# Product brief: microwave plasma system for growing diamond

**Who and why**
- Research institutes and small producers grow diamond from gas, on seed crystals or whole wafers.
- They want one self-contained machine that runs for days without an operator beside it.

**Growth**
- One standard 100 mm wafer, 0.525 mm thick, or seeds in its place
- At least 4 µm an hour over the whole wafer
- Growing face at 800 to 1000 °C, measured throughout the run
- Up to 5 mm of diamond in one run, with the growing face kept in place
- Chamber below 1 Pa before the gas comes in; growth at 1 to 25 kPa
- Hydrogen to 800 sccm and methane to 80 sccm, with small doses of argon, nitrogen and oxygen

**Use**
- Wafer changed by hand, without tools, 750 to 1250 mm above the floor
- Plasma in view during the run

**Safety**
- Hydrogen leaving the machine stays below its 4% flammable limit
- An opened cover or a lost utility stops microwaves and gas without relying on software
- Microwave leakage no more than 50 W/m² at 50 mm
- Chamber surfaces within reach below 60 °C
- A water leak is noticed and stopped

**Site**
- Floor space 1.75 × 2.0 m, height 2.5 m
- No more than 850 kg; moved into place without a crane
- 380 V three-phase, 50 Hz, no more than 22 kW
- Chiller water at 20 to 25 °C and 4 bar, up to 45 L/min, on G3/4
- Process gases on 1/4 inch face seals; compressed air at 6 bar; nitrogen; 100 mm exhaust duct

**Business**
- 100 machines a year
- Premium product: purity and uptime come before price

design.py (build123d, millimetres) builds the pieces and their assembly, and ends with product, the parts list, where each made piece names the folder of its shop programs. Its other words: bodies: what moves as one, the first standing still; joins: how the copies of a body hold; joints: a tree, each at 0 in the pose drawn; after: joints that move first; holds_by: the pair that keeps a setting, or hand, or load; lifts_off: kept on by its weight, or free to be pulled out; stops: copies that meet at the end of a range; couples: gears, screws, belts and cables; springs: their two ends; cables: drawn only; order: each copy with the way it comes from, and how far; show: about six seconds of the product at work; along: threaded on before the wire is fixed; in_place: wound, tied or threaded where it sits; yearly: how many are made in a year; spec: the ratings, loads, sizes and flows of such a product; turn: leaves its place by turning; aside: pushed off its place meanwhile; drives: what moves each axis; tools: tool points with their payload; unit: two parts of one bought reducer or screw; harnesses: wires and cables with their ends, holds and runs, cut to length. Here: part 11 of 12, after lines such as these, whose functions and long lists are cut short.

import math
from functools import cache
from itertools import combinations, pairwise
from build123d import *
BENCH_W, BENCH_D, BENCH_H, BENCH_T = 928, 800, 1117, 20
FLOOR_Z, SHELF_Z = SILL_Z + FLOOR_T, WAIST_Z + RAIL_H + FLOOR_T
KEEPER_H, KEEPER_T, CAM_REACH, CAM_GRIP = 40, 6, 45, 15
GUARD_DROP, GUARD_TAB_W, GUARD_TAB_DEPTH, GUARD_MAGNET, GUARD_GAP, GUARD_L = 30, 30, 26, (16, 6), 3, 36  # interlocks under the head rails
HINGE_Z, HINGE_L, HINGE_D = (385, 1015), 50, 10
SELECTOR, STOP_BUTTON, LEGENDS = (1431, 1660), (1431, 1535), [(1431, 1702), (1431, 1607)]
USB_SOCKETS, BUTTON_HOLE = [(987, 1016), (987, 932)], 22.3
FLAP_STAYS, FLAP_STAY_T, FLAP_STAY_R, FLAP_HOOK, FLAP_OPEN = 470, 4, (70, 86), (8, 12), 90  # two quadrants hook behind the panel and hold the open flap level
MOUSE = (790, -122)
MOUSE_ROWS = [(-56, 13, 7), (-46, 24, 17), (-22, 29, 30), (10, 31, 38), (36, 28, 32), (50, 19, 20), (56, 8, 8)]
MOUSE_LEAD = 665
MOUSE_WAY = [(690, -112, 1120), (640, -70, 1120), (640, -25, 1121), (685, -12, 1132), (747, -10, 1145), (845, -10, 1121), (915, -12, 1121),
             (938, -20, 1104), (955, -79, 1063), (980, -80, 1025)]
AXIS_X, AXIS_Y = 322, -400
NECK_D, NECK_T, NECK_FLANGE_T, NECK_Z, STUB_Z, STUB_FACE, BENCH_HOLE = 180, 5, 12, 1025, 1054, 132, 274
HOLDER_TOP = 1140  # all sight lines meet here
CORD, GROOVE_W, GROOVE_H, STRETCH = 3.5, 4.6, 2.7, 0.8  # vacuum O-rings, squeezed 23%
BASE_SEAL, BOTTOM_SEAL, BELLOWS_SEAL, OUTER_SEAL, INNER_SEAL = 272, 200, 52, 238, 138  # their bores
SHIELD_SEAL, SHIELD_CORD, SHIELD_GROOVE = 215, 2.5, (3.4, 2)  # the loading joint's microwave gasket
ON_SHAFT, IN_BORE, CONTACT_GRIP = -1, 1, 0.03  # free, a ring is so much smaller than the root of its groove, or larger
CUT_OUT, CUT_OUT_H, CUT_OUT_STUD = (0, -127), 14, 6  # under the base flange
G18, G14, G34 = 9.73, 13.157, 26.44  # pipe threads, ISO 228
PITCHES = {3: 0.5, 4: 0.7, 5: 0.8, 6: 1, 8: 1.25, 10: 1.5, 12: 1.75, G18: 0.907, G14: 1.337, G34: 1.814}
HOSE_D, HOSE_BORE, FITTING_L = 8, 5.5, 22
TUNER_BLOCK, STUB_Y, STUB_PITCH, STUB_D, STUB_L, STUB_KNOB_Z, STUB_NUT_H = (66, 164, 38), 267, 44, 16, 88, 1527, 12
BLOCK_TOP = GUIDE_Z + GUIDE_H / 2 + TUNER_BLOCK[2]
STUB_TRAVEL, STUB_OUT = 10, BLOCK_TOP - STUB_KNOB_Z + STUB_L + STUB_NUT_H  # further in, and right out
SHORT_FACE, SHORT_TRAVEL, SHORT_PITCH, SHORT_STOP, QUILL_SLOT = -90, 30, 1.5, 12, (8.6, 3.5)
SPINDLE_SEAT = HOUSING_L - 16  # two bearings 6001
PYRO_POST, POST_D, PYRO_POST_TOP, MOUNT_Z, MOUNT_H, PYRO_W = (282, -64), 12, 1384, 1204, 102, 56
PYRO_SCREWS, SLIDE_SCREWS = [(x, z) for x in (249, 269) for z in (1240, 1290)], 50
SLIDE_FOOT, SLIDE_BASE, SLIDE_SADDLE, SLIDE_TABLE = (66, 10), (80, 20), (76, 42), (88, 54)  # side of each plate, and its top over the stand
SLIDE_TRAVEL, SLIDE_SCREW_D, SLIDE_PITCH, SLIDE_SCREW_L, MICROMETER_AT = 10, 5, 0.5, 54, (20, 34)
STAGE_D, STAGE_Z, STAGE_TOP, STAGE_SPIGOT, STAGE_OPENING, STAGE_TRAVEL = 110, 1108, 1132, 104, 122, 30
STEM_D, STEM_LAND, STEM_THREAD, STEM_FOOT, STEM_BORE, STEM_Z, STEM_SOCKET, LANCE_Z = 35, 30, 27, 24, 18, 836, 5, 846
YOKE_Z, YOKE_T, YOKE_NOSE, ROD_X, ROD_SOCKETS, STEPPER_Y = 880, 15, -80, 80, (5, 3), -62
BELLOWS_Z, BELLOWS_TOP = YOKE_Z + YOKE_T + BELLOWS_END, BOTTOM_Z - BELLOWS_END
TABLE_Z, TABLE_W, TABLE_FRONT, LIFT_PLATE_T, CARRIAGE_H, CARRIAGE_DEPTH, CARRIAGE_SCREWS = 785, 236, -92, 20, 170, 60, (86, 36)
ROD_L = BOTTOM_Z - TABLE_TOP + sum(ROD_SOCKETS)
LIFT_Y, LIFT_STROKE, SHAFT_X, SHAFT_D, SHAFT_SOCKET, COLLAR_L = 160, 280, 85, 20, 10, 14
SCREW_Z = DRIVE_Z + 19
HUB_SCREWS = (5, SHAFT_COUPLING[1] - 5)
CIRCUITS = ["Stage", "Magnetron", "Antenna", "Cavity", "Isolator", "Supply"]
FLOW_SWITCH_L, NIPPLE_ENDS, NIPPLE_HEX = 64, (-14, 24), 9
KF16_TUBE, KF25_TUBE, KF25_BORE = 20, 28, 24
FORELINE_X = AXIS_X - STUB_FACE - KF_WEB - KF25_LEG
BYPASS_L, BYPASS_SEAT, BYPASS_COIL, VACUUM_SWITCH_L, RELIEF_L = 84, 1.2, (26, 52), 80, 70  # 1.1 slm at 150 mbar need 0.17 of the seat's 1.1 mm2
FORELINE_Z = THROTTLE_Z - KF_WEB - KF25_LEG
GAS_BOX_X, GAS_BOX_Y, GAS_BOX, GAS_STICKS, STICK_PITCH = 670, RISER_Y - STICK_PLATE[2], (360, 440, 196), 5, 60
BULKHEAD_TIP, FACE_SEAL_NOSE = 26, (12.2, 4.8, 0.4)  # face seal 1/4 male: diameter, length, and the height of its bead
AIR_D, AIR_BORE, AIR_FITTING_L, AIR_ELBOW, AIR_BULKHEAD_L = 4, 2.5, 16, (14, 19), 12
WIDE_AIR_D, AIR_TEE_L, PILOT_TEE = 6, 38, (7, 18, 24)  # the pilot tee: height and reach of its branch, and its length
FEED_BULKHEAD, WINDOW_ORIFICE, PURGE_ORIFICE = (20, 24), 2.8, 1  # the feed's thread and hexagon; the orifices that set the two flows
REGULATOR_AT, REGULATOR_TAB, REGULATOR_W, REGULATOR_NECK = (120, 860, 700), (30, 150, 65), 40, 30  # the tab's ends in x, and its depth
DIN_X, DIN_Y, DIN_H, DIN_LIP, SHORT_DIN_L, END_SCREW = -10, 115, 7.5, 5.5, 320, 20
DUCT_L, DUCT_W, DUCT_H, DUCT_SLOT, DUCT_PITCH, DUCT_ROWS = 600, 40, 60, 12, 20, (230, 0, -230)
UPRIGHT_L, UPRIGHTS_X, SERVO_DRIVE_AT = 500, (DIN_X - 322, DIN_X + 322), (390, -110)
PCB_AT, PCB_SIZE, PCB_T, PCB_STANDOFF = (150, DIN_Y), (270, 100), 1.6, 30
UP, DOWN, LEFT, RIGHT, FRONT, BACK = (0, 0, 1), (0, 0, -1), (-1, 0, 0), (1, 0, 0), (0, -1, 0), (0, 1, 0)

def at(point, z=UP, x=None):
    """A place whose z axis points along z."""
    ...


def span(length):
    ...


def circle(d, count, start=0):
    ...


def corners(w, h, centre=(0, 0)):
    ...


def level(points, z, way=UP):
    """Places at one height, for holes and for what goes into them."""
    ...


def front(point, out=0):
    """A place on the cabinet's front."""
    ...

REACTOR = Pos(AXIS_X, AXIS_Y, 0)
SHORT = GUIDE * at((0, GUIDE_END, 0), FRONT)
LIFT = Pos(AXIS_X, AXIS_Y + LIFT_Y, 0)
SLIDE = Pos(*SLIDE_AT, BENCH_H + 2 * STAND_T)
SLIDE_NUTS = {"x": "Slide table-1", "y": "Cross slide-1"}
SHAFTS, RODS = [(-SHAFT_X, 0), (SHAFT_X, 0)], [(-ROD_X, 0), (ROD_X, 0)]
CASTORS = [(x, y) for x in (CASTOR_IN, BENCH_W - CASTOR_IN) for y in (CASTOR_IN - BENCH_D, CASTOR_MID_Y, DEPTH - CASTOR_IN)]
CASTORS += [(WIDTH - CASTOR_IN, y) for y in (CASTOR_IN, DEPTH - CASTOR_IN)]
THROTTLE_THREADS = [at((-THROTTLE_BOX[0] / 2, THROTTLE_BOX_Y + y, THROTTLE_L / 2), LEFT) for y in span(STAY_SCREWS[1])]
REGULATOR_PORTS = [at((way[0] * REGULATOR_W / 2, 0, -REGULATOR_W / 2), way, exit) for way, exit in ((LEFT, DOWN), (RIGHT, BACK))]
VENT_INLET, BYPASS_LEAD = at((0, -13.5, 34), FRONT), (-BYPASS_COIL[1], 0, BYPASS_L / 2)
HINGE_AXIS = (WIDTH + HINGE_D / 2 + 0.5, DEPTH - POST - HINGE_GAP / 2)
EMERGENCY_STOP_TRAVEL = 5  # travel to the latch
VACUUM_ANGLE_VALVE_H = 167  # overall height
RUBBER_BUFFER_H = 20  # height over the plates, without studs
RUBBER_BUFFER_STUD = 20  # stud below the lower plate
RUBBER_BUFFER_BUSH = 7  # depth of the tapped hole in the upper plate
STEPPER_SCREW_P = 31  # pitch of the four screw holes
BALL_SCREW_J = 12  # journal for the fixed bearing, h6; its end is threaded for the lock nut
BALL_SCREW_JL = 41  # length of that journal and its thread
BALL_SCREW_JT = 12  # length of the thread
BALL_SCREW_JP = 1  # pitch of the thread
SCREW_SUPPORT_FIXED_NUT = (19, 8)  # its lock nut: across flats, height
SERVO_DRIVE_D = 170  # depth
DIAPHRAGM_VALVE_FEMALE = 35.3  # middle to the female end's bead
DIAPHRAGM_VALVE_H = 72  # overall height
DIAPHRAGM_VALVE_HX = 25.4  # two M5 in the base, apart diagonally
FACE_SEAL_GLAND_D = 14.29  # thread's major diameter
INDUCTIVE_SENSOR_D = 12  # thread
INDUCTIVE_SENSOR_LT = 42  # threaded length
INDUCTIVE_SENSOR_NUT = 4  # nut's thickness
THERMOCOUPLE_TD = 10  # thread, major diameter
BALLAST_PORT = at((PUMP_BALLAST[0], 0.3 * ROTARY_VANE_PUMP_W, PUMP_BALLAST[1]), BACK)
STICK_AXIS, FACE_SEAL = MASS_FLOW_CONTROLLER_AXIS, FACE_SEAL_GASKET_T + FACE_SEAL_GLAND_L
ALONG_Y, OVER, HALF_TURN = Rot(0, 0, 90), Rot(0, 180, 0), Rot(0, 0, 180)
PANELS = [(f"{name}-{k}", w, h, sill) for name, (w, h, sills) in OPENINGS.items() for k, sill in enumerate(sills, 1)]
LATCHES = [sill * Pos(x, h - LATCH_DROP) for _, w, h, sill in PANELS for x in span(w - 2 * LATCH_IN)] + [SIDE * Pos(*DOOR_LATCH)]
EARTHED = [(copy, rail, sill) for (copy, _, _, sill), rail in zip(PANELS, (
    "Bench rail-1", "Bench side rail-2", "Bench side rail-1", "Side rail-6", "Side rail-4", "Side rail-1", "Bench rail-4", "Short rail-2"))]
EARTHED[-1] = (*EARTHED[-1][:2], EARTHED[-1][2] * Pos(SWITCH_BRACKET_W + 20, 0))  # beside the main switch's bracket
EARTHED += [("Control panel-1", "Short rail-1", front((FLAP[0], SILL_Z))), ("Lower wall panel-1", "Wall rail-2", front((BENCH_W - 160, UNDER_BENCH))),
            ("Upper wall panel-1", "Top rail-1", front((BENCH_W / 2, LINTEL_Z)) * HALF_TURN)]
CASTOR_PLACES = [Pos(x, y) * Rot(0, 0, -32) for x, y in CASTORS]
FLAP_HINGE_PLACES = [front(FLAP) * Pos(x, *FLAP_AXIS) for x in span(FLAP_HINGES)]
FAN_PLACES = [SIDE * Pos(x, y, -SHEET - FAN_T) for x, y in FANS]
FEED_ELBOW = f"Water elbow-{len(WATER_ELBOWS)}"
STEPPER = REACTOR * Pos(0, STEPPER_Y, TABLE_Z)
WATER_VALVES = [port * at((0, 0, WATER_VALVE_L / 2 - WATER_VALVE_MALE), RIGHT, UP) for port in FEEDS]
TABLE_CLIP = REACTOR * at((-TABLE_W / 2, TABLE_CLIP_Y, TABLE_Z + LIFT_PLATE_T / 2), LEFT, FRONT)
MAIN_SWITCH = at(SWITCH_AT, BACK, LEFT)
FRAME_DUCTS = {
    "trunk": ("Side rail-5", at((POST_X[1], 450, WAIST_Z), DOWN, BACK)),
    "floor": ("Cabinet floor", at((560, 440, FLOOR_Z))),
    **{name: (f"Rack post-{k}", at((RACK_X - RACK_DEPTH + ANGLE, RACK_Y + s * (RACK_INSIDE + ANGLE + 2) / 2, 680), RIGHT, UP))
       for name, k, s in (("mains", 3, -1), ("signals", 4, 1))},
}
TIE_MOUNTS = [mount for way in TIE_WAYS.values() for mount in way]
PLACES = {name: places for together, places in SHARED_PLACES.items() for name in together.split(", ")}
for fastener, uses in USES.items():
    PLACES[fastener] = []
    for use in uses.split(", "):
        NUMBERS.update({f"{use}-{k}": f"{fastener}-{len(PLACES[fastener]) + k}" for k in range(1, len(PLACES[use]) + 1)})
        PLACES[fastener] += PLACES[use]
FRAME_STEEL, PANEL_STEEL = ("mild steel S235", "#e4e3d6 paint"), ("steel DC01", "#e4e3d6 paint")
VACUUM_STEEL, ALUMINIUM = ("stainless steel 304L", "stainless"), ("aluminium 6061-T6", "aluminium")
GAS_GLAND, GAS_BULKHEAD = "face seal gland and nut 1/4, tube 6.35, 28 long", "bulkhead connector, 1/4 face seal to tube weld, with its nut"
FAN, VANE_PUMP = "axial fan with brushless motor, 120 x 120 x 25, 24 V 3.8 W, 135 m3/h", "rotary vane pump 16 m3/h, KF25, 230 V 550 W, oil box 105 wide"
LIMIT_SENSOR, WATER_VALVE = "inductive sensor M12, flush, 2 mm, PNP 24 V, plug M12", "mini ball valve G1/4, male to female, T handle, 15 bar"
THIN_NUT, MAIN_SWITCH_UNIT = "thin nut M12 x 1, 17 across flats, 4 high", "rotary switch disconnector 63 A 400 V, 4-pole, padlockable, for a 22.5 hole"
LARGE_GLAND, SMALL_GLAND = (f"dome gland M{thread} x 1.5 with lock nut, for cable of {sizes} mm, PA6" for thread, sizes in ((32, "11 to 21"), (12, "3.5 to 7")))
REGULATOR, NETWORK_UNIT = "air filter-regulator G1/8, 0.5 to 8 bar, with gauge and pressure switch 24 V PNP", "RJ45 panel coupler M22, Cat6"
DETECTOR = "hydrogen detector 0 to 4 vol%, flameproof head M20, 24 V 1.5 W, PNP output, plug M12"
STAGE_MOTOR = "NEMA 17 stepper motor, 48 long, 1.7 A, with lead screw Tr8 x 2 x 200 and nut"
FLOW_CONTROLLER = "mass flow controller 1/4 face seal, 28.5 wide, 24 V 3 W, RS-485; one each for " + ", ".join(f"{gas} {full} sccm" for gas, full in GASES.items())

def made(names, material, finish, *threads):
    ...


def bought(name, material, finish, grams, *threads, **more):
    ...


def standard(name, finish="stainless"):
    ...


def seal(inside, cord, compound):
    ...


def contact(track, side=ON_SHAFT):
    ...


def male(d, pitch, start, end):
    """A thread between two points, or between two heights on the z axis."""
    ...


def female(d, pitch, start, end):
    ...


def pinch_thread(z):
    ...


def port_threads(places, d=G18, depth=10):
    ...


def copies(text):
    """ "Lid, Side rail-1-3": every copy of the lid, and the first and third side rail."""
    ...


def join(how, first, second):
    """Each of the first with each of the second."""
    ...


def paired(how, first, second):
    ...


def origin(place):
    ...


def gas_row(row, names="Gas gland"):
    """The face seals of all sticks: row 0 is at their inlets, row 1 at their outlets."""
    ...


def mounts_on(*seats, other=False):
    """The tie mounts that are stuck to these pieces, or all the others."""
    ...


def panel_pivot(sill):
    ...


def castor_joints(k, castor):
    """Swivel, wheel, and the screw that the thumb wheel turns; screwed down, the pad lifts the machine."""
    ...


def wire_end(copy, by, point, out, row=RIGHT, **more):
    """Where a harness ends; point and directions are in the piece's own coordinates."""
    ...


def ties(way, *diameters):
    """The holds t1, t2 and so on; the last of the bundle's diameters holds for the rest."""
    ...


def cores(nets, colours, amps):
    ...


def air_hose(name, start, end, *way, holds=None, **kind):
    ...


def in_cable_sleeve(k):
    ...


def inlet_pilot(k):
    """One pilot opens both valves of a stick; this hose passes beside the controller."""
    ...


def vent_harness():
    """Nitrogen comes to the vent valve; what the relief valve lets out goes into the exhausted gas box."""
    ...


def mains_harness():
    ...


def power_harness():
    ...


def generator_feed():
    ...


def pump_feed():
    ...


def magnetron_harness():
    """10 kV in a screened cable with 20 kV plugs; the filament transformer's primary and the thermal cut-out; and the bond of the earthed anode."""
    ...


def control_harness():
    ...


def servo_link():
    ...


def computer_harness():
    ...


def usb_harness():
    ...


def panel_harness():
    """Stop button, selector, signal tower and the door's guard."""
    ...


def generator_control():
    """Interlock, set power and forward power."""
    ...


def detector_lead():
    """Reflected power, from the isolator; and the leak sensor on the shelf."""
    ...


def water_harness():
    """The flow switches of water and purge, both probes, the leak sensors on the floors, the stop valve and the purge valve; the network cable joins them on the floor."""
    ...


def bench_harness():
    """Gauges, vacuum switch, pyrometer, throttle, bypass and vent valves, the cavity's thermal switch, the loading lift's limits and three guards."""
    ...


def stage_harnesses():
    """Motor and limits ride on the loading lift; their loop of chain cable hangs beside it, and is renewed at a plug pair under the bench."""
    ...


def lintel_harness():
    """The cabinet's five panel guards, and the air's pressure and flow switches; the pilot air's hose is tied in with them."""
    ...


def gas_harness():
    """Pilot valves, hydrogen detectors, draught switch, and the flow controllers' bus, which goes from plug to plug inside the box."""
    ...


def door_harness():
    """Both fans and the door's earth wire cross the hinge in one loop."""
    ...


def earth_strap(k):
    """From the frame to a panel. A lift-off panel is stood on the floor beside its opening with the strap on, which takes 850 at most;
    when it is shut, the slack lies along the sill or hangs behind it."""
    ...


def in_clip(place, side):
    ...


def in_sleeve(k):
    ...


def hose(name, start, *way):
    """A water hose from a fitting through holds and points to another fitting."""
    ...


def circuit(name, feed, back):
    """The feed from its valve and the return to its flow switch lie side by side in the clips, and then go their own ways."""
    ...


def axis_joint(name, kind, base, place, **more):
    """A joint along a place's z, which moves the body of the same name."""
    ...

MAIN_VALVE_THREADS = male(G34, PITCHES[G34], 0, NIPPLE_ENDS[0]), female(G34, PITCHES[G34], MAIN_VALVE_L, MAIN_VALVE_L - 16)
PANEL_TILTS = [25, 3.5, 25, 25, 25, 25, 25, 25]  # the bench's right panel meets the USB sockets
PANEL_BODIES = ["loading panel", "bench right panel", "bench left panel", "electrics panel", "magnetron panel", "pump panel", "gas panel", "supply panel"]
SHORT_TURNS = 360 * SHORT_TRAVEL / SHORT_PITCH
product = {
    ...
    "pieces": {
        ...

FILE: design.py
        "Pyrometer": bought("two-colour pyrometer 300 to 1400 C, 24 V, 4-20 mA", "aluminium", "black anodised", 700,
                            *[female(5, 0.8, (x, -PYRO_W / 2, z - HOLDER_TOP), (x, 10 - PYRO_W / 2, z - HOLDER_TOP)) for x, z in PYRO_SCREWS]),
        "Cap screw M6x40": standard("ISO4762 M6x40"),
        "Pyrometer screw": standard("ISO4762 M5x60"),
        # Stage
        "Wafer": bought("silicon wafer 100 x 0.525", "silicon", "dark grey paint", 9.6, prop=True),
        **made("Holder, Surround", "molybdenum", "grey steel"),
        **made("Stage, Stage base, Stage baffle, Platform", "copper OFHC", "copper"),
        **made("Stem plug, Stem banjo, Water lance, Bellows flange, Bellows foot", *VACUUM_STEEL),
        **made("Bottom plate", *VACUUM_STEEL, *[female(8, 1.25, (x, y, ROD_SOCKETS[1]), (x, y, ROD_SOCKETS[1] + 13)) for x, y in RODS]),
        **made("Stage stem", *VACUUM_STEEL, male(STEM_THREAD, 1.5, YOKE_Z - 12 - STEM_Z, YOKE_Z + 3 - STEM_Z)),
        **made("Stem nut", "brass C360", "brass", female(STEM_THREAD, 1.5, 0, 10)),
        **made("Bellows", "stainless steel 316L", "stainless"),
        **made("Guide ring", "PEEK", "#b9a98a plastic"),
        "Bottom seal": seal(BOTTOM_SEAL, CORD, "FKM, 60 Shore A"),
        "Shield gasket": bought(f"EMI gasket ring {SHIELD_SEAL} x {SHIELD_CORD}, hollow, silver-filled silicone, 40 Shore A", "silicone", "grey rubber", 5),
        "Thermal switch": bought("bimetal thermal cut-out, opens at 80 C, 24 V 2 A, stud M4, with lead", "brass", "brass", 12, male(4, PITCHES[4], 0, -CUT_OUT_STUD)),
        "Bellows seal": seal(BELLOWS_SEAL, CORD, "FKM"),
        "Stem seal": seal(STEM_LAND, CORD, "FKM"),
        "Stem circlip": bought("shaft circlip DIN 471 24 x 1.2, groove 22.9 x 1.3", "stainless spring steel", "stainless", 1.8, flexible=True),
        "Stage contact ring": contact(STAGE_D, IN_BORE),
        "Rim contact ring": contact(NECK_D),
        "Cap screw M5x20": standard("ISO4762 M5x20"),
        # Lifts
        **made("Stage yoke, Lift table, Lift carriage, Drive plate, Motor seat, Head plate, Lift pillar", *ALUMINIUM),
        **made("Stage rod", "hardened shaft steel", "chrome", male(8, 1.25, ROD_L + 11, ROD_L + 2.5)),
        **made("Lift shaft", "hardened shaft steel", "chrome"),
        "Ball bush": bought("linear ball bush 20 x 32 x 42, flanged, 882 N", "bearing steel", "ground steel", 180),
        "Stop collar": bought("clamping shaft collar 20 x 40 x 14", "steel", "blackened steel", 100, pinch_thread(COLLAR_L / 2)),
        "Stepper motor": bought(STAGE_MOTOR, "aluminium and laminated steel", "black paint", 364,
                                *[female(3, 0.5, (x, y, 0), (x, y, -4.5)) for x, y in corners(STEPPER_SCREW_P, STEPPER_SCREW_P)]),
        "Stepper screw": bought(STAGE_MOTOR, "stainless steel 304", "rolled steel", 67, male(8, 2, 3, 200)),
        "Stepper nut": bought(STAGE_MOTOR, "brass", "brass", 14, female(8, 2, 93.5, 108.5)),
        "Ball screw": bought("ball screw and nut 16 x 5, thread 600 long, 13.5 kN", "bearing steel", "bright steel", 920, male(BALL_SCREW_J, BALL_SCREW_JP, -BALL_SCREW_JL, BALL_SCREW_JT - BALL_SCREW_JL)),
        "Ball nut": bought("ball screw and nut 16 x 5, thread 600 long, 13.5 kN", "bearing steel", "grey steel", 220),
        "Screw support": bought("fixed screw support FK12, flange 54, pilot 36", "steel C45", "blackened steel", 130),
        "Screw support rings": bought("fixed screw support FK12, flange 54, pilot 36", "bearing steel", "ground steel", 25),
        "Support nut": bought("bearing lock nut M12 x 1, 19 across flats, with set screw and brass pad", "steel C45", "blackened steel", 13,
                              female(BALL_SCREW_J, BALL_SCREW_JP, 0, SCREW_SUPPORT_FIXED_NUT[1])),
        "Lift coupling": bought("bellows coupling 10 N m, clamping hubs, bores 14 keyed and 10", "aluminium hubs, stainless steel bellows", "aluminium", 94, *map(pinch_thread, HUB_SCREWS)),
        "Top circlip": bought("shaft circlip DIN 471 10 x 1, groove 9.6 x 1.1", "spring steel", "blackened spring steel", 0.4, flexible=True),
        "Lift motor": bought("AC servo motor 60 flange, 0.4 kW, 3000 rpm, brake", "aluminium and steel", "black paint", 1357),
        "Lift motor shaft": bought("AC servo motor 60 flange, 0.4 kW, 3000 rpm, brake", "steel C45", "steel", 203, female(5, 0.8, 30, 20)),
        "Top inner ring": {"bought": "BEARING 6000"},
        "Top outer ring": {"bought": "BEARING 6000"},
        "Cap screw M3x20": standard("ISO4762 M3x20"),
        "Support screw": standard("ISO4762 M4x20"),
        "Motor seat screw": standard("ISO4762 M5x30"),
        **made("Sensor flag", "mild steel S235", "zinc steel"),
        **made("Lift sensor rail, Stage sensor rail", "stainless steel 304", "stainless"),
        "Limit sensor": bought(LIMIT_SENSOR, "brass, nickel plated", "nickel", 28, male(INDUCTIVE_SENSOR_D, 1, 0, -INDUCTIVE_SENSOR_LT)),
        "Thin nut": bought(THIN_NUT, "brass, nickel plated", "nickel", 4.6, female(INDUCTIVE_SENSOR_D, 1, 0, INDUCTIVE_SENSOR_NUT)),
        "Flag screw": standard("ISO7380 M3x10"),
        # Water
        **made("Water manifold", "stainless steel 304", "stainless", *port_threads([at((0, 0, 0), BACK)], G34, 18)),
        **made("Manifold bracket", "stainless steel 304", "stainless"),
        "Water nipple": bought("hexagon double nipple G3/4", "stainless steel 316", "stainless", 105, male(G34, PITCHES[G34], 0, NIPPLE_ENDS[0])),
        "Water stop valve": bought("solenoid water valve G3/4, male to female, normally shut, 10 bar, 24 V 8 W, with lead", "brass", "brass", 620, *MAIN_VALVE_THREADS),
        "Water check valve": bought("check valve G3/4, male to female, 16 bar", "brass", "brass", 260, *MAIN_VALVE_THREADS),
        "Bonded seal": bought("bonded seal G3/4, 35 x 27 x 2, stainless ring with an NBR lip", "stainless steel 304", "stainless", 6),
        **made("Kerb, Low kerb, Drain pipe", *FRAME_STEEL),
        "Leak sensor": bought("optical water leak sensor, 24 V 0.3 W, PNP, with lead", "PP", "white plastic", 25),
        "Water probe": bought("temperature probe J, 4.8 x 30, M10x1, cable, 400 C", "stainless steel", "stainless", 26, male(THERMOCOUPLE_TD, 1, 0, -10)),
        "Water valve body": bought(WATER_VALVE, "brass", "nickel", 62, male(G14, PITCHES[G14], (-21, 0, 0), (-12, 0, 0)), female(G14, PITCHES[G14], (21, 0, 0), (12, 0, 0))),
        "Water valve handle": bought(WATER_VALVE, "aluminium", "red", 7),
        "Flow switch": bought("water flow switch with temperature sensor G1/4, 2 to 16 L/min, 24 V, plug M12", "brass and PPS", "grey plastic", 160,
                              male(G14, PITCHES[G14], 0, -9), female(G14, PITCHES[G14], FLOW_SWITCH_L, FLOW_SWITCH_L - 9)),
        "Manifold fitting": bought("all-metal push-in water fitting G1/4 for 8 mm tube, 16 bar", "brass", "nickel", 30, male(G14, PITCHES[G14], 0, -6)),
        "Water fitting": bought("all-metal push-in water fitting G1/8 for 8 mm tube, 16 bar", "brass", "nickel", 18, male(G18, PITCHES[G18], 0, -6)),
        "Hose clip": bought("twin hose clip for 8 mm tube, screw M4", "PA6", "black plastic", 5),
        "Hose sleeve": bought("sleeve grommet for 8 mm tube in a 12 hole, 20 long", "rubber EPDM", "black rubber", 2),
        "Cap screw M4x12": standard("ISO4762 M4x12"),
        # Vacuum line
        "KF25 ring": bought("centering ring KF25, stainless with FKM O-ring", "stainless steel 304", "stainless", 7.6),
        "KF25 seal": bought("centering ring KF25, stainless with FKM O-ring", "rubber FKM", "black rubber", 3.8),
        "KF25 clamp": bought("KF25 clamp, two hinged halves and a wing bolt", "aluminium", "aluminium", 26),
        "KF25 clamp bolt": bought("KF25 clamp, two hinged halves and a wing bolt", "zinc steel", "zinc steel", 14),
        "KF16 ring": bought("centering ring KF16, stainless with FKM O-ring", "stainless steel 304", "stainless", 2.5),
        "KF16 seal": bought("centering ring KF16, stainless with FKM O-ring", "rubber FKM", "black rubber", 2.6),
        "KF16 clamp": bought("KF16 clamp, two hinged halves and a wing bolt", "aluminium", "aluminium", 22),
        "KF16 clamp bolt": bought("KF16 clamp, two hinged halves and a wing bolt", "zinc steel", "zinc steel", 14),
        "Process gauge": bought("capacitance gauge KF16, 1000 mbar", "stainless steel 304", "stainless", 337),
        "Pirani gauge": bought("vacuum gauge KF16, Pirani", "stainless steel 304", "stainless", 107),
        "Vent valve": bought("solenoid vent valve KF16, normally shut, seat 0.7, nitrogen inlet M5, 24 V 4 W", "stainless steel 304", "stainless", 250, *port_threads([VENT_INLET], 5, 6)),
        "Bypass valve": bought(f"proportional solenoid valve for vacuum, seat {BYPASS_SEAT}, normally shut, 1/4 inch tube ends, 24 V 7 W, 0-10 V", "stainless steel 316", "stainless", 330),
        "Vacuum switch": bought("absolute pressure switch, on below 400 mbar, 1/4 inch tube end, 24 V PNP, plug M12", "stainless steel 316", "stainless", 150),
        "Relief valve": bought("vacuum-tight relief valve, opens at 70 mbar over the air, 1/4 inch tube to 6 mm hose", "stainless steel 316", "stainless", 70),
        "Throttle valve": bought("sealing butterfly throttle valve KF25 with stepper and pressure controller, 24 V 20 W", "stainless steel 304", "stainless", 1300,
                                 *port_threads(THROTTLE_THREADS, 5)),
        "Vacuum elbow": bought("vacuum pipe fitting elbow KF25", "stainless steel 304", "stainless", 142),
        "Isolation valve": bought("vacuum angle valve KF25, air to open", "stainless steel 304", "stainless", 278, female(5, 0.8, VACUUM_ANGLE_VALVE_H, VACUUM_ANGLE_VALVE_H - 6)),
        "Vacuum hose": bought("vacuum bellows hose KF25, 250 long", "stainless steel 316", "stainless", 130, flexible=True),
        **made("Foreline, Foreline flange", *VACUUM_STEEL),
        **made("Drip tray", "PP", "grey plastic"),
        "Pump": bought(VANE_PUMP, "aluminium and cast iron", "grey paint", 29800, *port_threads([BALLAST_PORT])),
        "Pump buffer": bought("rubber buffer mount 25 x 20 M8, 40 Shore A, stud 20 mm and tapped hole", "zinc steel and rubber", "black", 33,
                              male(8, 1.25, 0, -RUBBER_BUFFER_STUD), female(8, 1.25, RUBBER_BUFFER_H, RUBBER_BUFFER_H - RUBBER_BUFFER_BUSH)),
        "Buffer nut": standard("ISO7040 M8"),
        "Pump screw": bought("socket cap screw M8 x 20, pre-coated with thread lock to DIN 267-27", "steel", "zinc steel", 14, male(8, PITCHES[8], 0, -20)),
        # Gas box and electrical plate
        **made("Gas box", "stainless steel 304", "stainless"),
        **made("Stick plate", *ALUMINIUM),
        **made("Electrical plate", "galvanised steel DX51D", "zinc steel"),
        "Flow controller": bought(FLOW_CONTROLLER, "stainless steel 316", "stainless", 736,
                                  *[male(FACE_SEAL_GLAND_D, 1.411, (s * 60.5, 0, STICK_AXIS), (s * 49, 0, STICK_AXIS)) for s in (-1, 1)],
                                  *[female(4, 0.7, (s * 34.5, s * 9, 0), (s * 34.5, s * 9, 5)) for s in (-1, 1)]),
        "Gas valve": bought("gas diaphragm valve 1/4 face seal, male to female, air to open, axis 12.7 high", "stainless steel 316", "stainless", 260,
                            male(FACE_SEAL_GLAND_D, 1.411, (-27, 0, STICK_AXIS), (-15.5, 0, STICK_AXIS)),
                            female(FACE_SEAL_GLAND_D, 1.411, *[(DIAPHRAGM_VALVE_FEMALE + x, 0, STICK_AXIS) for x in (12.4, 1)]),
                            *port_threads(level(circle(DIAPHRAGM_VALVE_HX, 2, 45), 0, DOWN) + [at((0, 0, DIAPHRAGM_VALVE_H))], 5, 7.5)),
        **made("Gas manifold, Gas tail, Gas riser, Mixed gas tube, Bypass tube", "stainless steel 316L", "stainless"),
        "Gas gasket": bought("metal seal gasket 1/4 face seal", "stainless steel 316", "silver", 0.48),
        "Gas gland": bought(GAS_GLAND, "stainless steel 316", "stainless", 33, female(FACE_SEAL_GLAND_D, 1.411, -12.4, -1)),
        "Gas bulkhead": bought(GAS_BULKHEAD, "stainless steel 316", "stainless", 50, male(FACE_SEAL_GLAND_D, 1.411, BULKHEAD_TIP - FACE_SEAL_NOSE[1], 0)),
        "Gas bulkhead nut": bought(GAS_BULKHEAD, "stainless steel 316", "stainless", 6, female(FACE_SEAL_GLAND_D, 1.411, 0, 5)),
        **made("Cover ledge, Gas box cover, Flue collar, Flue, Flue flange", "stainless steel 304", "stainless"),
        **made("Riser clamp", "acetal (POM)", "white plastic"),
        **made("Tube hanger, Detector tab", *FRAME_STEEL),
        "Hydrogen detector": bought(DETECTOR, "stainless steel 316", "stainless", 320, male(20, 1.5, 0, -30)),
        "Lock nut M20": bought("thin lock nut M20 x 1.5, 24 across flats", "stainless steel 316", "stainless", 8, female(20, 1.5, 0, 5)),
        "Draught switch": bought("differential pressure switch 20 to 200 Pa, stem M12 x 1, 24 V PNP, plug M12", "PC", "grey plastic", 90, male(12, 1, 0, -12)),

        "Bus gland": bought(SMALL_GLAND, "PA6", "grey plastic", 4, male(12, 1.5, 0, -10)),
        "Bus gland nut": bought(SMALL_GLAND, "PA6", "grey plastic", 1, female(12, 1.5, 0, 4)),
        "Tube clip": bought("snap-in tube clip for 6.35 mm tube, screw M4", "PA6", "black plastic", 2),
        "Button screw M4x8": standard("ISO7380 M4x8"),
        "Riser nut": bought("rivet nut M4, thin head, as set", "steel", "zinc steel", 1, female(4, PITCHES[4], -2.5, -8)),
        # Foreline supports and pump exhaust
        **made("Foreline post, Post cap", *FRAME_STEEL),
        **made("Throttle stay", "stainless steel 304", "stainless"),
        **made("Exhaust pipe, Exhaust tube, Exhaust plate", *VACUUM_STEEL),
        "Pipe clamp": bought("half of a pipe clamp DIN 3015-1 for 28 mm pipe", "PP", "#2e7d4f plastic", 18),
        "Mist filter": bought("oil mist filter KF25, 16 m3/h, side outlet", "aluminium", "aluminium", 750),
        # Pilot air
        **made("Regulator tab", *FRAME_STEEL),
        **made("Pilot manifold", *ALUMINIUM),
        "Air bulkhead": bought("push-in bulkhead union M12 x 1 for 4 mm tube, 10 bar", "brass", "nickel", 16, male(12, 1, 0, 15)),
        "Relief bulkhead": bought("push-in bulkhead union M12 x 1 for 6 mm tube, 10 bar", "brass", "nickel", 15, male(12, 1, 0, 15)),
        "Air regulator": bought(REGULATOR, "aluminium", "light grey paint", 330, male(REGULATOR_NECK, 1.5, 0, 14), *port_threads(REGULATOR_PORTS)),
        "Regulator nut": bought(REGULATOR, "aluminium", "aluminium", 7, female(REGULATOR_NECK, 1.5, 0, 6)),
        "Feed bulkhead": bought("push-in bulkhead union M20 x 1.5 for 8 mm tube, 10 bar", "brass", "nickel", 60, male(FEED_BULKHEAD[0], 1.5, 0, 15)),
        "Air tee": bought("run tee G1/8 male and female, with a push-in branch for 4 mm air tube, 10 bar", "brass", "nickel", 28, male(G18, PITCHES[G18], 0, -6),
                          female(G18, PITCHES[G18], AIR_TEE_L, AIR_TEE_L - 8)),
        "Air flow switch": bought("thermal air flow switch G1/8 to 6 mm tube, on between 250 and 350 L/min, 24 V 1 W, PNP, plug M8", "PBT and brass", "grey plastic", 70,
                                  male(G18, PITCHES[G18], 0, -6)),
        "Purge flow switch": bought("thermal nitrogen flow switch for 4 mm tube, bulkhead M12 x 1, on between 30 and 50 slm, 24 V 1 W, PNP, plug M8", "PBT and brass",
                                    "grey plastic", 70, male(12, 1, 0, -15)),
        "Purge valve": bought("solenoid gas ballast valve G1/8, 4 mm tube, normally shut, seat 1 mm: 35 slm of nitrogen at 3 bar, 24 V 3 W, with lead", "brass", "nickel", 95,
                              male(G18, PITCHES[G18], 0, -6)),
        "Pilot valve": bought("solenoid pilot valve 3/2, normally shut, 15 wide, sub-base, 24 V 1.2 W, with leads", "PBT", "black plastic", 36),
        "Pilot fitting": bought("push-in fitting M5, 4 mm tube, 10 bar", "brass", "nickel", 4, male(5, 0.8, 0, -4)),
        "Pilot tee": bought("push-in run tee M5, 4 mm tube, 10 bar", "brass", "nickel", 8, male(5, 0.8, 0, -4)),
        "Silencer": bought("sintered silencer M5", "bronze", "brass", 3, male(5, 0.8, 0, -4)),
        # Interlocks and mains entry
        **made("Guard tab", *FRAME_STEEL, female(12, 1, 0, KEEPER_T)),
        **made("Cable bar, Riser stay, Switch bracket", *FRAME_STEEL),
        **made("Earth bar", "stainless steel 304", "stainless"),
        "Guard switch": bought("coded magnetic safety switch M12 x 1, 36 long, two contacts, 24 V 0.1 A, makes within 6 mm, with lead", "PBT", "red plastic", 15, male(12, 1, -0.5, 4 - GUARD_L)),
        "Guard magnet": bought("coded actuating magnet 16 x 6, self-adhesive", "PBT", "red plastic", 4),
        "Mains gland": bought(LARGE_GLAND, "PA6", "grey plastic", 32, male(32, 1.5, 0, -10)),
        "Mains gland nut": bought(LARGE_GLAND, "PA6", "grey plastic", 5.5, female(32, 1.5, 0, 6)),
        "Main switch plate": bought(MAIN_SWITCH_UNIT, "PA6-GF30 V0", "yellow plastic", 40, male(22, 1.5, 0, -10)),
        "Main switch handle": bought(MAIN_SWITCH_UNIT, "PA6-GF30 V0", "red plastic", 30),
        "Main switch contacts": bought(MAIN_SWITCH_UNIT, "PA6-GF30 V0", "grey plastic", 340),
        "Network socket": bought(NETWORK_UNIT, "PA6", "black plastic", 18, male(22, 1.5, 0, -36)),
        "Cable sleeve": bought("sleeve grommet for cable or tube up to 6 mm in a 12 hole, 20 long", "rubber EPDM", "black rubber", 2),
        "Shelf grommet": bought("oblong grommet for an 84 x 54 opening in 3 mm sheet", "rubber EPDM", "black rubber", 9),
        "DIN rail": bought(f"top-hat rail EN 60715, 35 x 7.5, {DUCT_L} long", "steel", "zinc steel", 216),
        "Short DIN rail": bought(f"top-hat rail EN 60715, 35 x 7.5, {SHORT_DIN_L} long", "steel", "zinc steel", 115),
        "Wiring duct": bought(f"slotted wiring duct 40 x 60 with adhesive base, {DUCT_L} long", "PVC", "grey plastic", 160),
        "Upright duct": bought(f"slotted wiring duct 40 x 60, {UPRIGHT_L} long", "PVC", "grey plastic", 120),
        "Duct cover": bought(f"snap cover for wiring duct, 40 wide, {DUCT_L} long", "PVC", "grey plastic", 58),
        "Upright duct cover": bought(f"snap cover for wiring duct, 40 wide, {UPRIGHT_L} long", "PVC", "grey plastic", 48),
        **made("Interlock board", "FR4", "green plastic"),
        "Board standoff": bought(f"hexagon standoff M3 x {PCB_STANDOFF}, male to female", "brass", "nickel", 6.5, male(3, 0.5, 0, -6), female(3, 0.5, PCB_STANDOFF, PCB_STANDOFF - 8)),
        "Servo drive": bought("servo drive 0.4 kW, 230 V, 2.8 A, 40 x 168 x 170", "pc-abs v0 on an aluminium heat sink", "dark grey plastic", 1000),
        "Main breaker": bought("circuit breaker 3-pole C40 400 V", "PA6-GF30 V0", "white plastic", 204),
        "Branch breaker": bought("circuit breaker 2-pole C10 400 V", "PA6-GF30 V0", "white plastic", 136),
        "Main contactor": bought("contactor 3-pole 50 A, with mirror contact, coil 24 V DC", "PA6-GF30 V0", "grey plastic", 555.5),
        "Pump contactor": bought("contactor 3-pole 9 A, coil 24 V DC", "PA6-GF30 V0", "grey plastic", 129.6),
        "Control supply": bought("slim DIN-rail power supply, 48 wide, 24 V 20 A 480 W", "PA6-GF30 V0", "aluminium", 830),
        "Power terminals": bought("12 rail terminals 10 mm2, 57 A, bridged: 2 for each phase, 3 neutral, 3 earthed to the rail", "PA6-GF30 V0", "grey plastic", 260),
        "Safety controller": bought("safety controller 24 V, 12 two-channel inputs with test pulses, five PNP outputs 2 A", "PA6-GF30 V0", "yellow plastic", 330),
        "PLC": bought("PLC 24 V, 14 in, 10 out, 2 Ethernet, EtherCAT, 2 RS-485 with fused bus supply", "PA6-GF30 V0", "dark grey plastic", 600),
        "Digital module": bought("PLC extension module 24 V, 16 in, 8 out", "PA6-GF30 V0", "dark grey plastic", 310),
        "Analogue module": bought("PLC extension module 24 V, 8 universal analogue in with sensor supply, 2 out", "PA6-GF30 V0", "dark grey plastic", 290),
        "Stepper drive": bought("rail stepper drive 24 V 2.2 A", "PA6-GF30 V0", "black plastic", 250),
        "Fuse terminals": bought("rail distributor 24 V 20 A, 13 outputs with their returns, fuses 2 A and 4 A", "PA6-GF30 V0", "grey plastic", 210),
        "Rail end clip": bought("end clip for a 35 mm rail, 9.5 wide", "PA6-GF30 V0", "grey plastic", 10),
        "Tie mount": bought("self-adhesive cable tie mount 19 x 19", "PA6", "white plastic", 1),
        "Gas valve screw": standard("ISO10642 M5x12"),
    },
    "bodies": {
        "frame": copies("Left post"),
        "loading lift": copies("Lift table, Lift carriage, Table screw, Ball bush-3-4-5-6, Ball nut, Ball nut screw, Stage rod, Stop collar-1-2, Stepper motor, "
                               "Collar pinch screw-1-2, Stepper fixing, Bottom plate, Bottom seal, Shield gasket, Platform, Rim contact ring, Stage contact ring, Surround, Guide ring, "
                               "Bellows flange, Bellows seal, Bellows screw, Bellows, Water elbow-1-2, Hose clip-1, Hose clip screw-1, Sensor flag-1, Flag screw-1-2, "
                               "Stage sensor rail, Sensor rail screw-3-4, Limit sensor-3-4, Sensor nut-3-4-7-8, " + mounts_on("Lift table")) + copies("Bush screw")[8:],
        "lift screw": copies("Ball screw, Screw support rings, Support nut, Top inner ring, Top circlip, Lift coupling, Hub pinch screw, Lift motor shaft"),
        "stage": copies("Stage yoke, Ball bush-1-2, Stepper nut, Stepper nut screw, Stage stem, Stem plug, Water lance, Stem nut, Stem seal, Bellows foot, "
                        "Stem banjo, Banjo seal, Stem circlip, "
                        "Stage base, Stage baffle, Stage, Holder, Wafer, Water fitting-1-2, Sensor flag-2, Flag screw-3-4") + copies("Bush screw")[:8],
        "stage screw": copies("Stepper screw"),
        "handwheel": copies("Short spindle, Spindle inner ring, Handwheel, Handwheel ring, Handwheel washer, Handwheel screw"),
        "short": copies("Short plunger, Short quill, Short slider, Slider screw"),
        **{f"stub {k}": copies(f"Tuning stub-{k}") for k in (1, 2, 3)},
        **{f"stub nut {k}": copies(f"Stub nut-{k}") for k in (1, 2, 3)},
        "side door": copies("Side door, Door hinge, Fan frame, Fan guard, Fan screw, Fan nut, Earth screw, Earth nut, Guard magnet-9, Latch housing-17, Latch nut-17, "
                            + mounts_on("Side door")),
        **{f"fan {k}": copies(f"Fan rotor-{k}") for k in (1, 2)},
        **{body: copies(f"{PANELS[k - 1][0]}, Guard magnet-{k}, Panel tab-{k}, Latch housing-{2 * k - 1}-{2 * k}, Latch nut-{2 * k - 1}-{2 * k}")
           for k, body in enumerate(PANEL_BODIES, 1)},
        **{f"latch {k}": copies(f"Latch handle-{k}, Latch cam-{k}") for k in range(1, len(LATCHES) + 1)},
        "flap": copies("Flap frame, Flap stay, Flap pane, Flap pull, Flap magnet, Flap leaf, Flap leaf screw"),
        **{f"{body} {k}": copies(", ".join(f"Castor {name}-{k}" for name in names)) for k in range(1, len(CASTORS) + 1)
           for body, names in (("castor swivel", ["body"]), ("castor wheel", ["wheel"]), ("levelling screw", ["pad", "thumb wheel"]))},
        "pyrometer y": copies("Slide saddle"),
        "pyrometer x": copies("Slide table, Pyrometer post, Pyrometer mount, Mount set screw, Pyrometer, Pyrometer screw"),
        **{f"micrometer {axis}": copies(f"Micrometer-{k}") for k, axis in enumerate("xy", 1)},
        "stop button": copies("Stop button head"),
        "selector": copies("Selector handle"),
        "main switch": copies("Main switch handle"),
        **{f"{name.lower()} valve": copies(f"Water valve handle-{k}") for k, name in enumerate(CIRCUITS, 1)},
    },
    "joins": [
        # Frame: MAG, ground flush outside; floors, shelf and roof are stitched
        *join("weld", "Wall rail", "Left post, Middle post"), *join("weld", "Top rail", "Left post, Middle post, Right post"),
        *join("weld", "Rear rail", "Rear post, Rear middle post"), *join("weld", "Short rail-1", "Middle post, Right post"),
        *join("weld", "Short rail-2", "Rear middle post, Rear post-2"), *join("weld", "Bench rail-4", "Rear middle post, Rear post-1"),
        *join("weld", "Side rail-1-4-7", "Left post, Rear post-1"), *join("weld", "Side rail-3-6-8", "Right post, Rear post-2"),
        *join("weld", "Side rail-2", "Middle post, Rear rail-1"), *join("weld", "Side rail-5", "Middle post, Rear middle post"),
        *join("weld", "Bench rail-1-2", "Bench post"), *join("weld", "Bench rail-3", "Bench side rail-3-4"),
        *join("weld", "Bench side rail-1-3", "Bench post-1, Left post"), *join("weld", "Bench side rail-2-4", "Bench post-2, Middle post"),
        *join("weld", "Bearer-1", "Bench side rail-1-2"), *join("weld", "Bearer-2-3", "Side rail-1-2"), *join("weld", "Bearer-4-5", "Side rail-4-5"),
        *paired("weld", "Foot plate", "Bench side rail-1-1, Side rail-1, Bench side rail-2-2, Side rail-2-3-3"),
        *paired("weld", "Foot plate", "Bench rail-1, Wall rail-1, Rear rail-1, Bench rail-1, Wall rail-1, Rear rail-1, Short rail-1, Rear rail-1"),
        *paired("weld", "Bench lug", "Bench side rail-3-3-4-4"), *paired("weld", "Bench lug", "Bench rail-2-3-2-3"),
        *join("weld", "Bench floor", "Bench rail-1, Bench side rail-1-2, Wall rail-1"), *join("weld", "Shelf", "Side rail-4-5"),
        *join("weld", "Cabinet floor", "Side rail-1-3, Rear rail-1, Short rail-1"), *join("weld", "Roof", "Top rail, Rear rail-2, Side rail-7-8"),
        *join("weld", "Water service plate", "Rear rail-1, Bench rail-4"), *join("weld", "Power service plate", "Rear rail-1, Short rail-2"),
        *join("weld", "Rack post", "Cabinet floor"), *paired("weld", "Rack post", "Rack runner-1-2-1-2"),
        *paired("weld", "Panel pin", "Bench rail-1-1, Bench side rail-2-2-1-1, Side rail-6-6-4-4-1-1, Bench rail-4-4, Short rail-2-2"),
        *paired("weld", "Keeper, Door keeper", "Bench post-1-2-2, Middle post, Left post, Bench post-1, Right post, Rear post-2-1, Left post, Rear post-1, "
                "Left post, Rear middle post, Rear post-1-2, Rear middle post, Right post"),
        *paired("weld", "Guard tab", "Bench rail-2, Bench side rail-4-3, Side rail-8-7-4, Rear rail-2-2, Side rail-6"),
        *join("weld", "Foreline post", "Cabinet floor, Post cap"), *join("weld", "Cable bar", "Cabinet floor, Shelf"),
        *join("weld", "Kerb", "Cabinet floor, Water service plate"), *paired("weld", "Drain pipe, Switch bracket, Earth bar", "Cabinet floor, Rear post-2, Power service plate"),
        *paired("weld", "Low kerb", "Bench floor, Shelf"),
        *join("weld", "Tube hanger, Detector tab", "Roof"), *join("weld", "Regulator tab", "Rear post-1"), *join("weld", "Riser stay", "Cabinet floor"),
        *paired("glue", "Guard magnet", ", ".join(copy for copy, *_ in PANELS) + ", Side door"),
        *join("weld", "Post hinge", "Rear post-2"), *join("weld", "Door hinge", "Side door"), *join("weld", "Keyboard pocket", "Control panel"),
        *paired("weld", "Panel tab, Sill tab", ", ".join(item[k] for k in (0, 1) for item in EARTHED)),
        *join("press", "Tower nut, Flue nut", "Roof"), *join("press", "Shelf nut", "Shelf"), *join("press", "Floor nut", "Cabinet floor"),
        *join("press", "Exhaust nut", "Water service plate"),
        *join("crimp", "Rivet nut-1-3-5-7", "Left post"), *join("crimp", "Rivet nut-2-4-6-8-9-11-13-15-17-18", "Middle post"),
        *join("crimp", "Rivet nut-10-12-14-16", "Right post"), *join("crimp", "Rivet nut-19-20", "Rear middle post"), *join("crimp", "Riser nut", "Bearer-5"),
        # Controls
        *join("weld", "Flap stay", "Flap frame"),  # TIG, before painting
        *join("glue", "Badge, Legend plate", "Control panel"), *join("glue", "Flap pane, Flap magnet", "Flap frame"), *join("glue", "Flap pull", "Flap pane"),
        *paired("rests", "Keyboard, Mouse", "Keyboard pocket, Bench top"), *join("glue", "Screen glass", "Screen housing"),
        *paired("press", "Mouse plug, USB cap", "USB socket"),  # held by the sockets' springs, and pulled by hand
        # Vacuum parts: TIG from the inside; water jacket and covers from the outside
        *join("weld", "Neck", "Base flange, Neck flange, Pump stub, Gauge stub, Tube stub-1-2-3"), *join("weld", "Water boss", "Water jacket"),
        *join("weld", "Base cover", "Base flange"),
        *join("weld", "Cavity wall, Water jacket", "Lower flange, Upper flange, View port, Pyrometer port"), *join("weld", "Lid", "Inner cover, Outer cover, Air cover"),
        *paired("weld", "Jacket baffle, Bellows", "Cavity wall, Bellows flange"), *join("weld", "Exhaust plate", "Exhaust tube"),
        *paired("weld", "Foreline flange", "Foreline-1-1, Exhaust pipe-1-1, Exhaust tube-1-1"), *join("weld", "Tube stub-4", "Foreline, Bypass tube"),
        # Vacuum-brazed
        *paired("braze", "Antenna cap, Feed tube, Inner conductor, Divider tube", "Antenna cone-1-1, Antenna cap, Water head"),
        *paired("braze", "Stage, Stage stem, Stem plug, Water lance", "Stage base-1-1, Stage stem, Stem plug"),
        *join("braze", "Stage baffle", "Stage, Water lance"), *join("braze", "Platform", "Bottom plate"),
        *paired("braze", "Guide flange, Water bar, Tuner block", "Converter guide, Tuner guide-1-1, Converter guide, Tuner guide"), *join("braze", "Converter rib", "Converter guide"),
        *join("solder", "Short quill", "Short plunger"),  # soft-soldered in a jig that lines up the slot
        *paired("rests", "Wafer, Holder, Surround, Drip tray", "Holder, Stage, Platform, Cabinet floor"), *join("glue", "Handwheel ring", "Handwheel"),
        *paired("press", "Base seal, Outer window seal, Inner window seal", "Base flange, Upper flange, Lid, Antenna cone, Antenna plate"),
        *paired("press", "Bottom seal, Shield gasket, Bellows seal, Stem seal", "Bottom plate-1-1, Bellows flange, Stage stem"),
        *join("press", "Stage contact ring, Rim contact ring", "Platform"), *join("press", "Stub contact ring", "Tuner guide"),
        *paired("press", "Coax contact ring, Cone contact ring", "Outer conductor, Converter cone"),
        *paired("press", "Converter hose-1-1, Jacket hose-1-1, Lid jumper-1-1", "Water elbow-5-8-4-7-6, Jumper fitting"),
        *join("press", "Hose sleeve-1-2-3-4, Cable sleeve-1-5", "Bench top"), *join("press", "Hose sleeve-5-6-7-8, Cable sleeve-2-3-4, Shelf grommet", "Shelf"),
        *paired("weld", "Gas riser", "Gas bulkhead"), *paired("weld", "Gas tail", "Gas riser, Mixed gas tube"),
        *paired("weld", "Gas tail", f"{gas_row(0, 'Gas gland')}, Gas manifold"), *join("weld", gas_row(1, "Gas gland"), "Gas manifold"),
        *paired("crimp", "Bypass valve-1-1, Vacuum switch, Relief valve", "Bypass tube, Tube stub-1-2-3"),
        *join("crimp", "Gas coupling", "Gas tube"), *join("crimp", "Gas filter", "Gas tube, Mixed gas tube"),
        *join("weld", "Cover ledge, Flue collar", "Gas box"), *join("weld", "Flue", "Flue flange"),
        # Electrics
        *paired("glue", "Tie mount", ", ".join(seat for seat, _ in TIE_MOUNTS)), *paired("glue", "Wiring duct-4-5-6-7", ", ".join(seat for seat, _ in FRAME_DUCTS.values())),
        *paired("snap", "Duct cover, Upright duct cover", "Wiring duct, Upright duct"),
        # Clamps
        *paired("clamp", "Stop collar", "Stage rod-2-2, Lift shaft"), *join("clamp", "Lift coupling", "Ball screw, Lift motor shaft"),
        *paired("clamp", "KF25 clamp", "View port, Pump stub, Vacuum elbow, Throttle valve, Foreline flange-1-2, Vacuum hose-1, Mist filter, Foreline flange-3-4-5, "
                "Viewport flange, Vacuum elbow, Throttle valve, Isolation valve-1-1, Vacuum hose-1, Pump-1-1, Mist filter, Vacuum hose-2-2"),
        *join("clamp", "Tube clip", "Mixed gas tube"),
        *paired("clamp", "KF16 clamp", "Gauge stub, Process gauge, Pirani gauge, Vent valve"),
        *paired("clamp", "Rail end clip", "Short DIN rail-1-1, DIN rail-1-1"),
    ],
    "joints": [
        axis_joint("loading lift", "slide", "frame", LIFT * Pos(0, 0, TABLE_Z), range=[-LIFT_STROKE, 0]),
        axis_joint("lift screw", "hinge", "frame", LIFT * Pos(0, 0, SCREW_Z)),
        axis_joint("stage", "slide", "loading lift", REACTOR * Pos(0, 0, YOKE_Z), range=[-STAGE_TRAVEL, STAGE_TRAVEL]),
        axis_joint("stage screw", "hinge", "loading lift", STEPPER),
        axis_joint("handwheel", "hinge", "frame", SHORT * Pos(0, 0, SPINDLE_SEAT), range=[-SHORT_TURNS, SHORT_TURNS]),
        axis_joint("short", "slide", "frame", SHORT, range=[-SHORT_TRAVEL, SHORT_TRAVEL]),
        *[axis_joint(f"stub {k}", "screw", "frame", place, pitch=1, range=[-360 * STUB_TRAVEL, 360 * STUB_OUT], after={f"stub nut {k}": 360 * STUB_TRAVEL},
                     comes_out=True) for k, place in enumerate(PLACES["Stub nut"], 1)],
        *[axis_joint(f"stub nut {k}", "screw", f"stub {k}", place, pitch=1, range=[0, 360 * (STUB_KNOB_Z - BLOCK_TOP - STUB_NUT_H)])
          for k, place in enumerate(PLACES["Stub nut"], 1)],
        axis_joint("side door", "hinge", "frame", Pos(*HINGE_AXIS, HINGE_Z[0]), range=[0, 190], after={"latch 17": 90}),
        *[axis_joint(f"fan {k}", "hinge", "side door", place) for k, place in enumerate(FAN_PLACES, 1)],
        *[{"name": body, "type": "hinge", "on": "frame", "moves": body, **panel_pivot(PANELS[k - 1][3]), "range": [0, PANEL_TILTS[k - 1]], "lifts_off": True,
           "after": {f"latch {2 * k - 1}": 90, f"latch {2 * k}": 90}, "holds_by": "hand"} for k, body in enumerate(PANEL_BODIES, 1)],
        *[axis_joint(f"latch {k + 1}", "hinge", [*PANEL_BODIES, "side door"][k // 2], place * Rot(0, 180 * (k % 2), 0), range=[0, 90],
                     holds_by=[f"Latch handle-{k + 1}", f"Latch housing-{k + 1}"]) for k, place in enumerate(LATCHES)],
        axis_joint("flap", "hinge", "frame", FLAP_HINGE_PLACES[0] * at((0, 0, 0), RIGHT), range=[0, FLAP_OPEN], holds_by="hand"),  # shut, its magnet holds it
        *[joint for k, castor in enumerate(CASTOR_PLACES, 1) for joint in castor_joints(k, castor)],
        axis_joint("pyrometer y", "slide", "frame", SLIDE * at((0, 0, SLIDE_BASE[1]), BACK), range=[-SLIDE_TRAVEL, SLIDE_TRAVEL]),
        axis_joint("pyrometer x", "slide", "pyrometer y", SLIDE * at((0, 0, SLIDE_SADDLE[1]), RIGHT), range=[-SLIDE_TRAVEL, SLIDE_TRAVEL]),
        *[axis_joint(f"micrometer {axis}", "hinge", "pyrometer y", place, range=list(span(720 * SLIDE_TRAVEL / SLIDE_PITCH))) for axis, place in zip("xy", PLACES["Micrometer"])],
        axis_joint("stop button", "slide", "frame", front(STOP_BUTTON) * OVER, range=[0, EMERGENCY_STOP_TRAVEL]),
        axis_joint("selector", "hinge", "frame", front(SELECTOR), range=[-90, 0]),
        axis_joint("main switch", "hinge", "frame", MAIN_SWITCH, range=[0, 90]),
        *[axis_joint(f"{name.lower()} valve", "hinge", "frame", WATER_VALVES[k - 1] * OVER, range=[0, 90], holds_by=[f"Water valve handle-{k}", f"Water valve body-{k}"])
          for k, name in enumerate(CIRCUITS, 1)],
    ],
    "stops": [
        {"joint": "loading lift", "at": 0, "between": ["Bottom plate-1", "Neck flange-1"]},
        {"joint": "loading lift", "at": -LIFT_STROKE, "between": ["Ball bush-3", "Stop collar-3"]},
        {"joint": "stage", "at": STAGE_TRAVEL, "between": ["Ball bush-2", "Stop collar-1"]},
        {"joint": "stage", "at": -STAGE_TRAVEL, "between": ["Ball bush-2", "Stop collar-2"]},
        *[{"joint": "short", "at": end, "between": ["Short quill-1", "Short stop screw-1"]} for end in (-SHORT_TRAVEL, SHORT_TRAVEL)],
        {"joint": "side door", "at": 0, "between": ["Side door-1", "Door keeper-1"]},
        {"joint": "flap", "at": 0, "between": ["Flap magnet-1", "Control panel-1"]},
        {"joint": "flap", "at": FLAP_OPEN, "between": ["Flap stay-1", "Control panel-1"]},
        *[{"joint": f"pyrometer {axis}", "at": end, "between": [lug, "Slide saddle-1"]} for axis, lug in SLIDE_NUTS.items() for end in (-SLIDE_TRAVEL, SLIDE_TRAVEL)],
    ],
    "couples": [
        {"follows": "lift screw", "drive": "loading lift", "ratio": -360 / 5, "between": ["Ball screw-1", "Ball nut-1"], "unit": True},
        {"follows": "stage screw", "drive": "stage", "ratio": -360 / 2, "between": ["Stepper screw-1", "Stepper nut-1"], "unit": True},
        {"follows": "short", "drive": "handwheel", "ratio": -SHORT_PITCH / 360, "between": ["Short quill-1", "Short spindle-1"]},
        # Turned clockwise, a thimble draws its lug toward it
        *[{"follows": f"pyrometer {axis}", "drive": f"micrometer {axis}", "ratio": way * SLIDE_PITCH / 360, "between": [SLIDE_NUTS[axis], f"Micrometer-{k}"], "unit": True}
          for k, axis, way in ((1, "x", -1), (2, "y", 1))],
    ],
    "springs": [{"copy": "Bellows-1", "from": ["loading lift", [AXIS_X, AXIS_Y, BELLOWS_TOP]], "to": ["stage", [AXIS_X, AXIS_Y, BELLOWS_Z]]}],
    "drives": [
        # 1.27 N m (3.8 at peak) on a lead of 5 at 90%
        {"joint": "loading lift", "by": ["Lift motor-1", "Lift motor shaft-1"], "rated": 1400, "peak": 4200, "speed": 25, "brake": True},
        # The vacuum draws the bellows up with 190 N; the Tr8 x 2 screw locks itself
        {"joint": "stage", "by": ["Stepper motor-1", "Stepper screw-1"], "rated": 260, "peak": 260, "speed": 2, "brake": False},
        *[{"joint": f"fan {k}", "by": [f"Fan frame-{k}", f"Fan rotor-{k}"], "rated": 0.01, "peak": 0.015, "speed": 13800, "brake": False} for k in (1, 2)],
    ],
    "harnesses": [{
        "name": "Mouse", "after": "Mouse plug-1",
        "ends": {"mouse": {"on": "Mouse-1", "by": "lead", "at": [MOUSE[0] + MOUSE_ROWS[0][0], MOUSE[1], BENCH_H + 3.5], "out": LEFT},
                 "usb": {"on": "USB socket-1", "drawn": "Mouse plug-1", "by": "USB-A", "at": origin(front(USB_SOCKETS[0], 41)), "out": FRONT}},
        "runs": [["mouse", MOUSE_LEAD, *MOUSE_WAY, "usb"]],
        "cables": [{"kind": "USB cable", "d": 3, "from": "mouse", "to": "usb", "amps": 0.1}],
    }, {
        "name": "Lift motor", "after": "Water fitting-4",
        "ends": {"motor": wire_end("Lift motor-1", "mould", (0, 39, -74.8), BACK), "encoder": wire_end("Lift motor-1", "mould", (0, 39, -110.8), BACK),
                 "power": wire_end("Servo drive-1", "pluggable 5.08 6", (-8, -10, SERVO_DRIVE_D - 7), UP, BACK),
                 "feedback": wire_end("Servo drive-1", "Micro-Fit 2x2", (8, -46, SERVO_DRIVE_D - 2), UP, BACK)},
        "holds": ties("lift", 13.3),
        "runs": [["motor", 230, "t1", 310, "t2", 435, [845, 30, FLOOR_Z + 8], "t3", 227, "t4", 227, "t5", 235, "t6", 322, "t7", 322, "t8",
                  650, [1000, 865, 1160], [1190, 862, 1400], "power"],
                 ["encoder", 290, "t1"], ["t8", 585, [1000, 880, 1160], [1170, 878, 1380], "feedback"]],
        "cables": [{"kind": "6x0.75 screened cable", "d": 8, "from": "power", "to": "motor",
                    "cores": cores("U V W PE BRAKE+ BRAKE-", "brown black grey green-yellow red blue", 2.8)},
                   {"kind": "4x0.25 screened cable", "d": 5.3, "from": "feedback", "to": "encoder", "cores": cores("+5V GND DATA+ DATA-", "brown white green yellow", 0.1)}],
    },
        mains_harness(), power_harness(), generator_feed(), pump_feed(), magnetron_harness(), control_harness(), servo_link(), computer_harness(), usb_harness(),
        panel_harness(), generator_control(), detector_lead(), water_harness(), bench_harness(), *stage_harnesses(), lintel_harness(), gas_harness(), door_harness(),
        *[earth_strap(k) for k in range(1, len(EARTHED) + 1)],
        air_hose("Air supply", "Feed bulkhead-1", FEED_ELBOW, 400, (92, 862, 380), d=HOSE_D),
        air_hose("Pump purge", "Purge flow switch-1", "Purge valve-1", 165, "t1", 490, (450, 560, 330), (400, 410, 400), holds=ties("purge", AIR_D)),
        *[air_hose(f"Gas pilot {k}", f"Pilot fitting-{k}", f"Pilot tee-{k}", length) for k, length in enumerate((226, 191, 166, 151, 161), 1)],
        *[inlet_pilot(k) for k in range(1, GAS_STICKS + 1)], vent_harness(),
        air_hose("Window air", "Air flow switch-1", "Window elbow-1", 770, (305, 800, 690), (240, 660, 750), (130, 400, 870), "p1", 330, "p2", 370, (112, -270, 940),
                 "sleeve", 320, (125, -305, 1300),
                 holds={**in_cable_sleeve(5), **{f"p{k}": {"tie": "Foreline-1", "at": [FORELINE_X - (KF25_TUBE + WIDE_AIR_D) / 2, y, FORELINE_Z], "along": FRONT}
                                                 for k, y in enumerate((220, -100), 1)}}, d=WIDE_AIR_D, colour="blue"),
        air_hose("Isolation pilot", "Pilot fitting-6", "Pilot fitting-12", 650, (775, 680, 1745), (770, 580, 1550), "sleeve", 295, (700, 510, 1205), "t1",
                 615, "t2", 300, "pipe", 450, (90, -350, 900), (90, -560, 886),
                 holds={**in_cable_sleeve(3), **ties("isolation", AIR_D), "pipe": {"tie": "Foreline-1", "at": [FORELINE_X, -200, FORELINE_Z + (KF25_TUBE + AIR_D) / 2], "along": FRONT}}),
        # Up the lance, through the stage's spiral, down the stem, and on through the platform; two loops follow the lifts
        *circuit("Stage", [(60, -400, 800), (190, -410, 510), (322, -400, 680), "Water fitting-1"],
                 [(36, -360, 800), (110, -355, 510), (190, -352, 660), in_clip(TABLE_CLIP, -1), (198, -352, 950), "Water elbow-2"]),
        hose("Platform link", "Water fitting-2", (425, -503, 862), (452, -530, 922), (425, -503, 982), "Water elbow-1"),
        *circuit("Magnetron", [in_sleeve(7), "Water elbow-14"], [in_sleeve(8), "Water elbow-15"]),
        # Down inside the divider tube, over the antenna's cone, and up outside it
        *circuit("Antenna", [in_sleeve(3), (190, -230, 1330), (255, -325, 1510), "Water elbow-11"],
                 [in_sleeve(4), (205, -248, 1330), (255, -332, 1485), "Water elbow-10"]),
        # Base flange, jacket, both channels of the lid, and the converter's water bar
        *circuit("Cavity", [(200, -200, 1020), (225, -275, 1052), "Water fitting-5"], [in_sleeve(2), (208, -246, 1310), "Water elbow-9"]),
        hose("Jacket link", "Water fitting-6", (197, -334, 1052), in_sleeve(1), "Water elbow-3"),
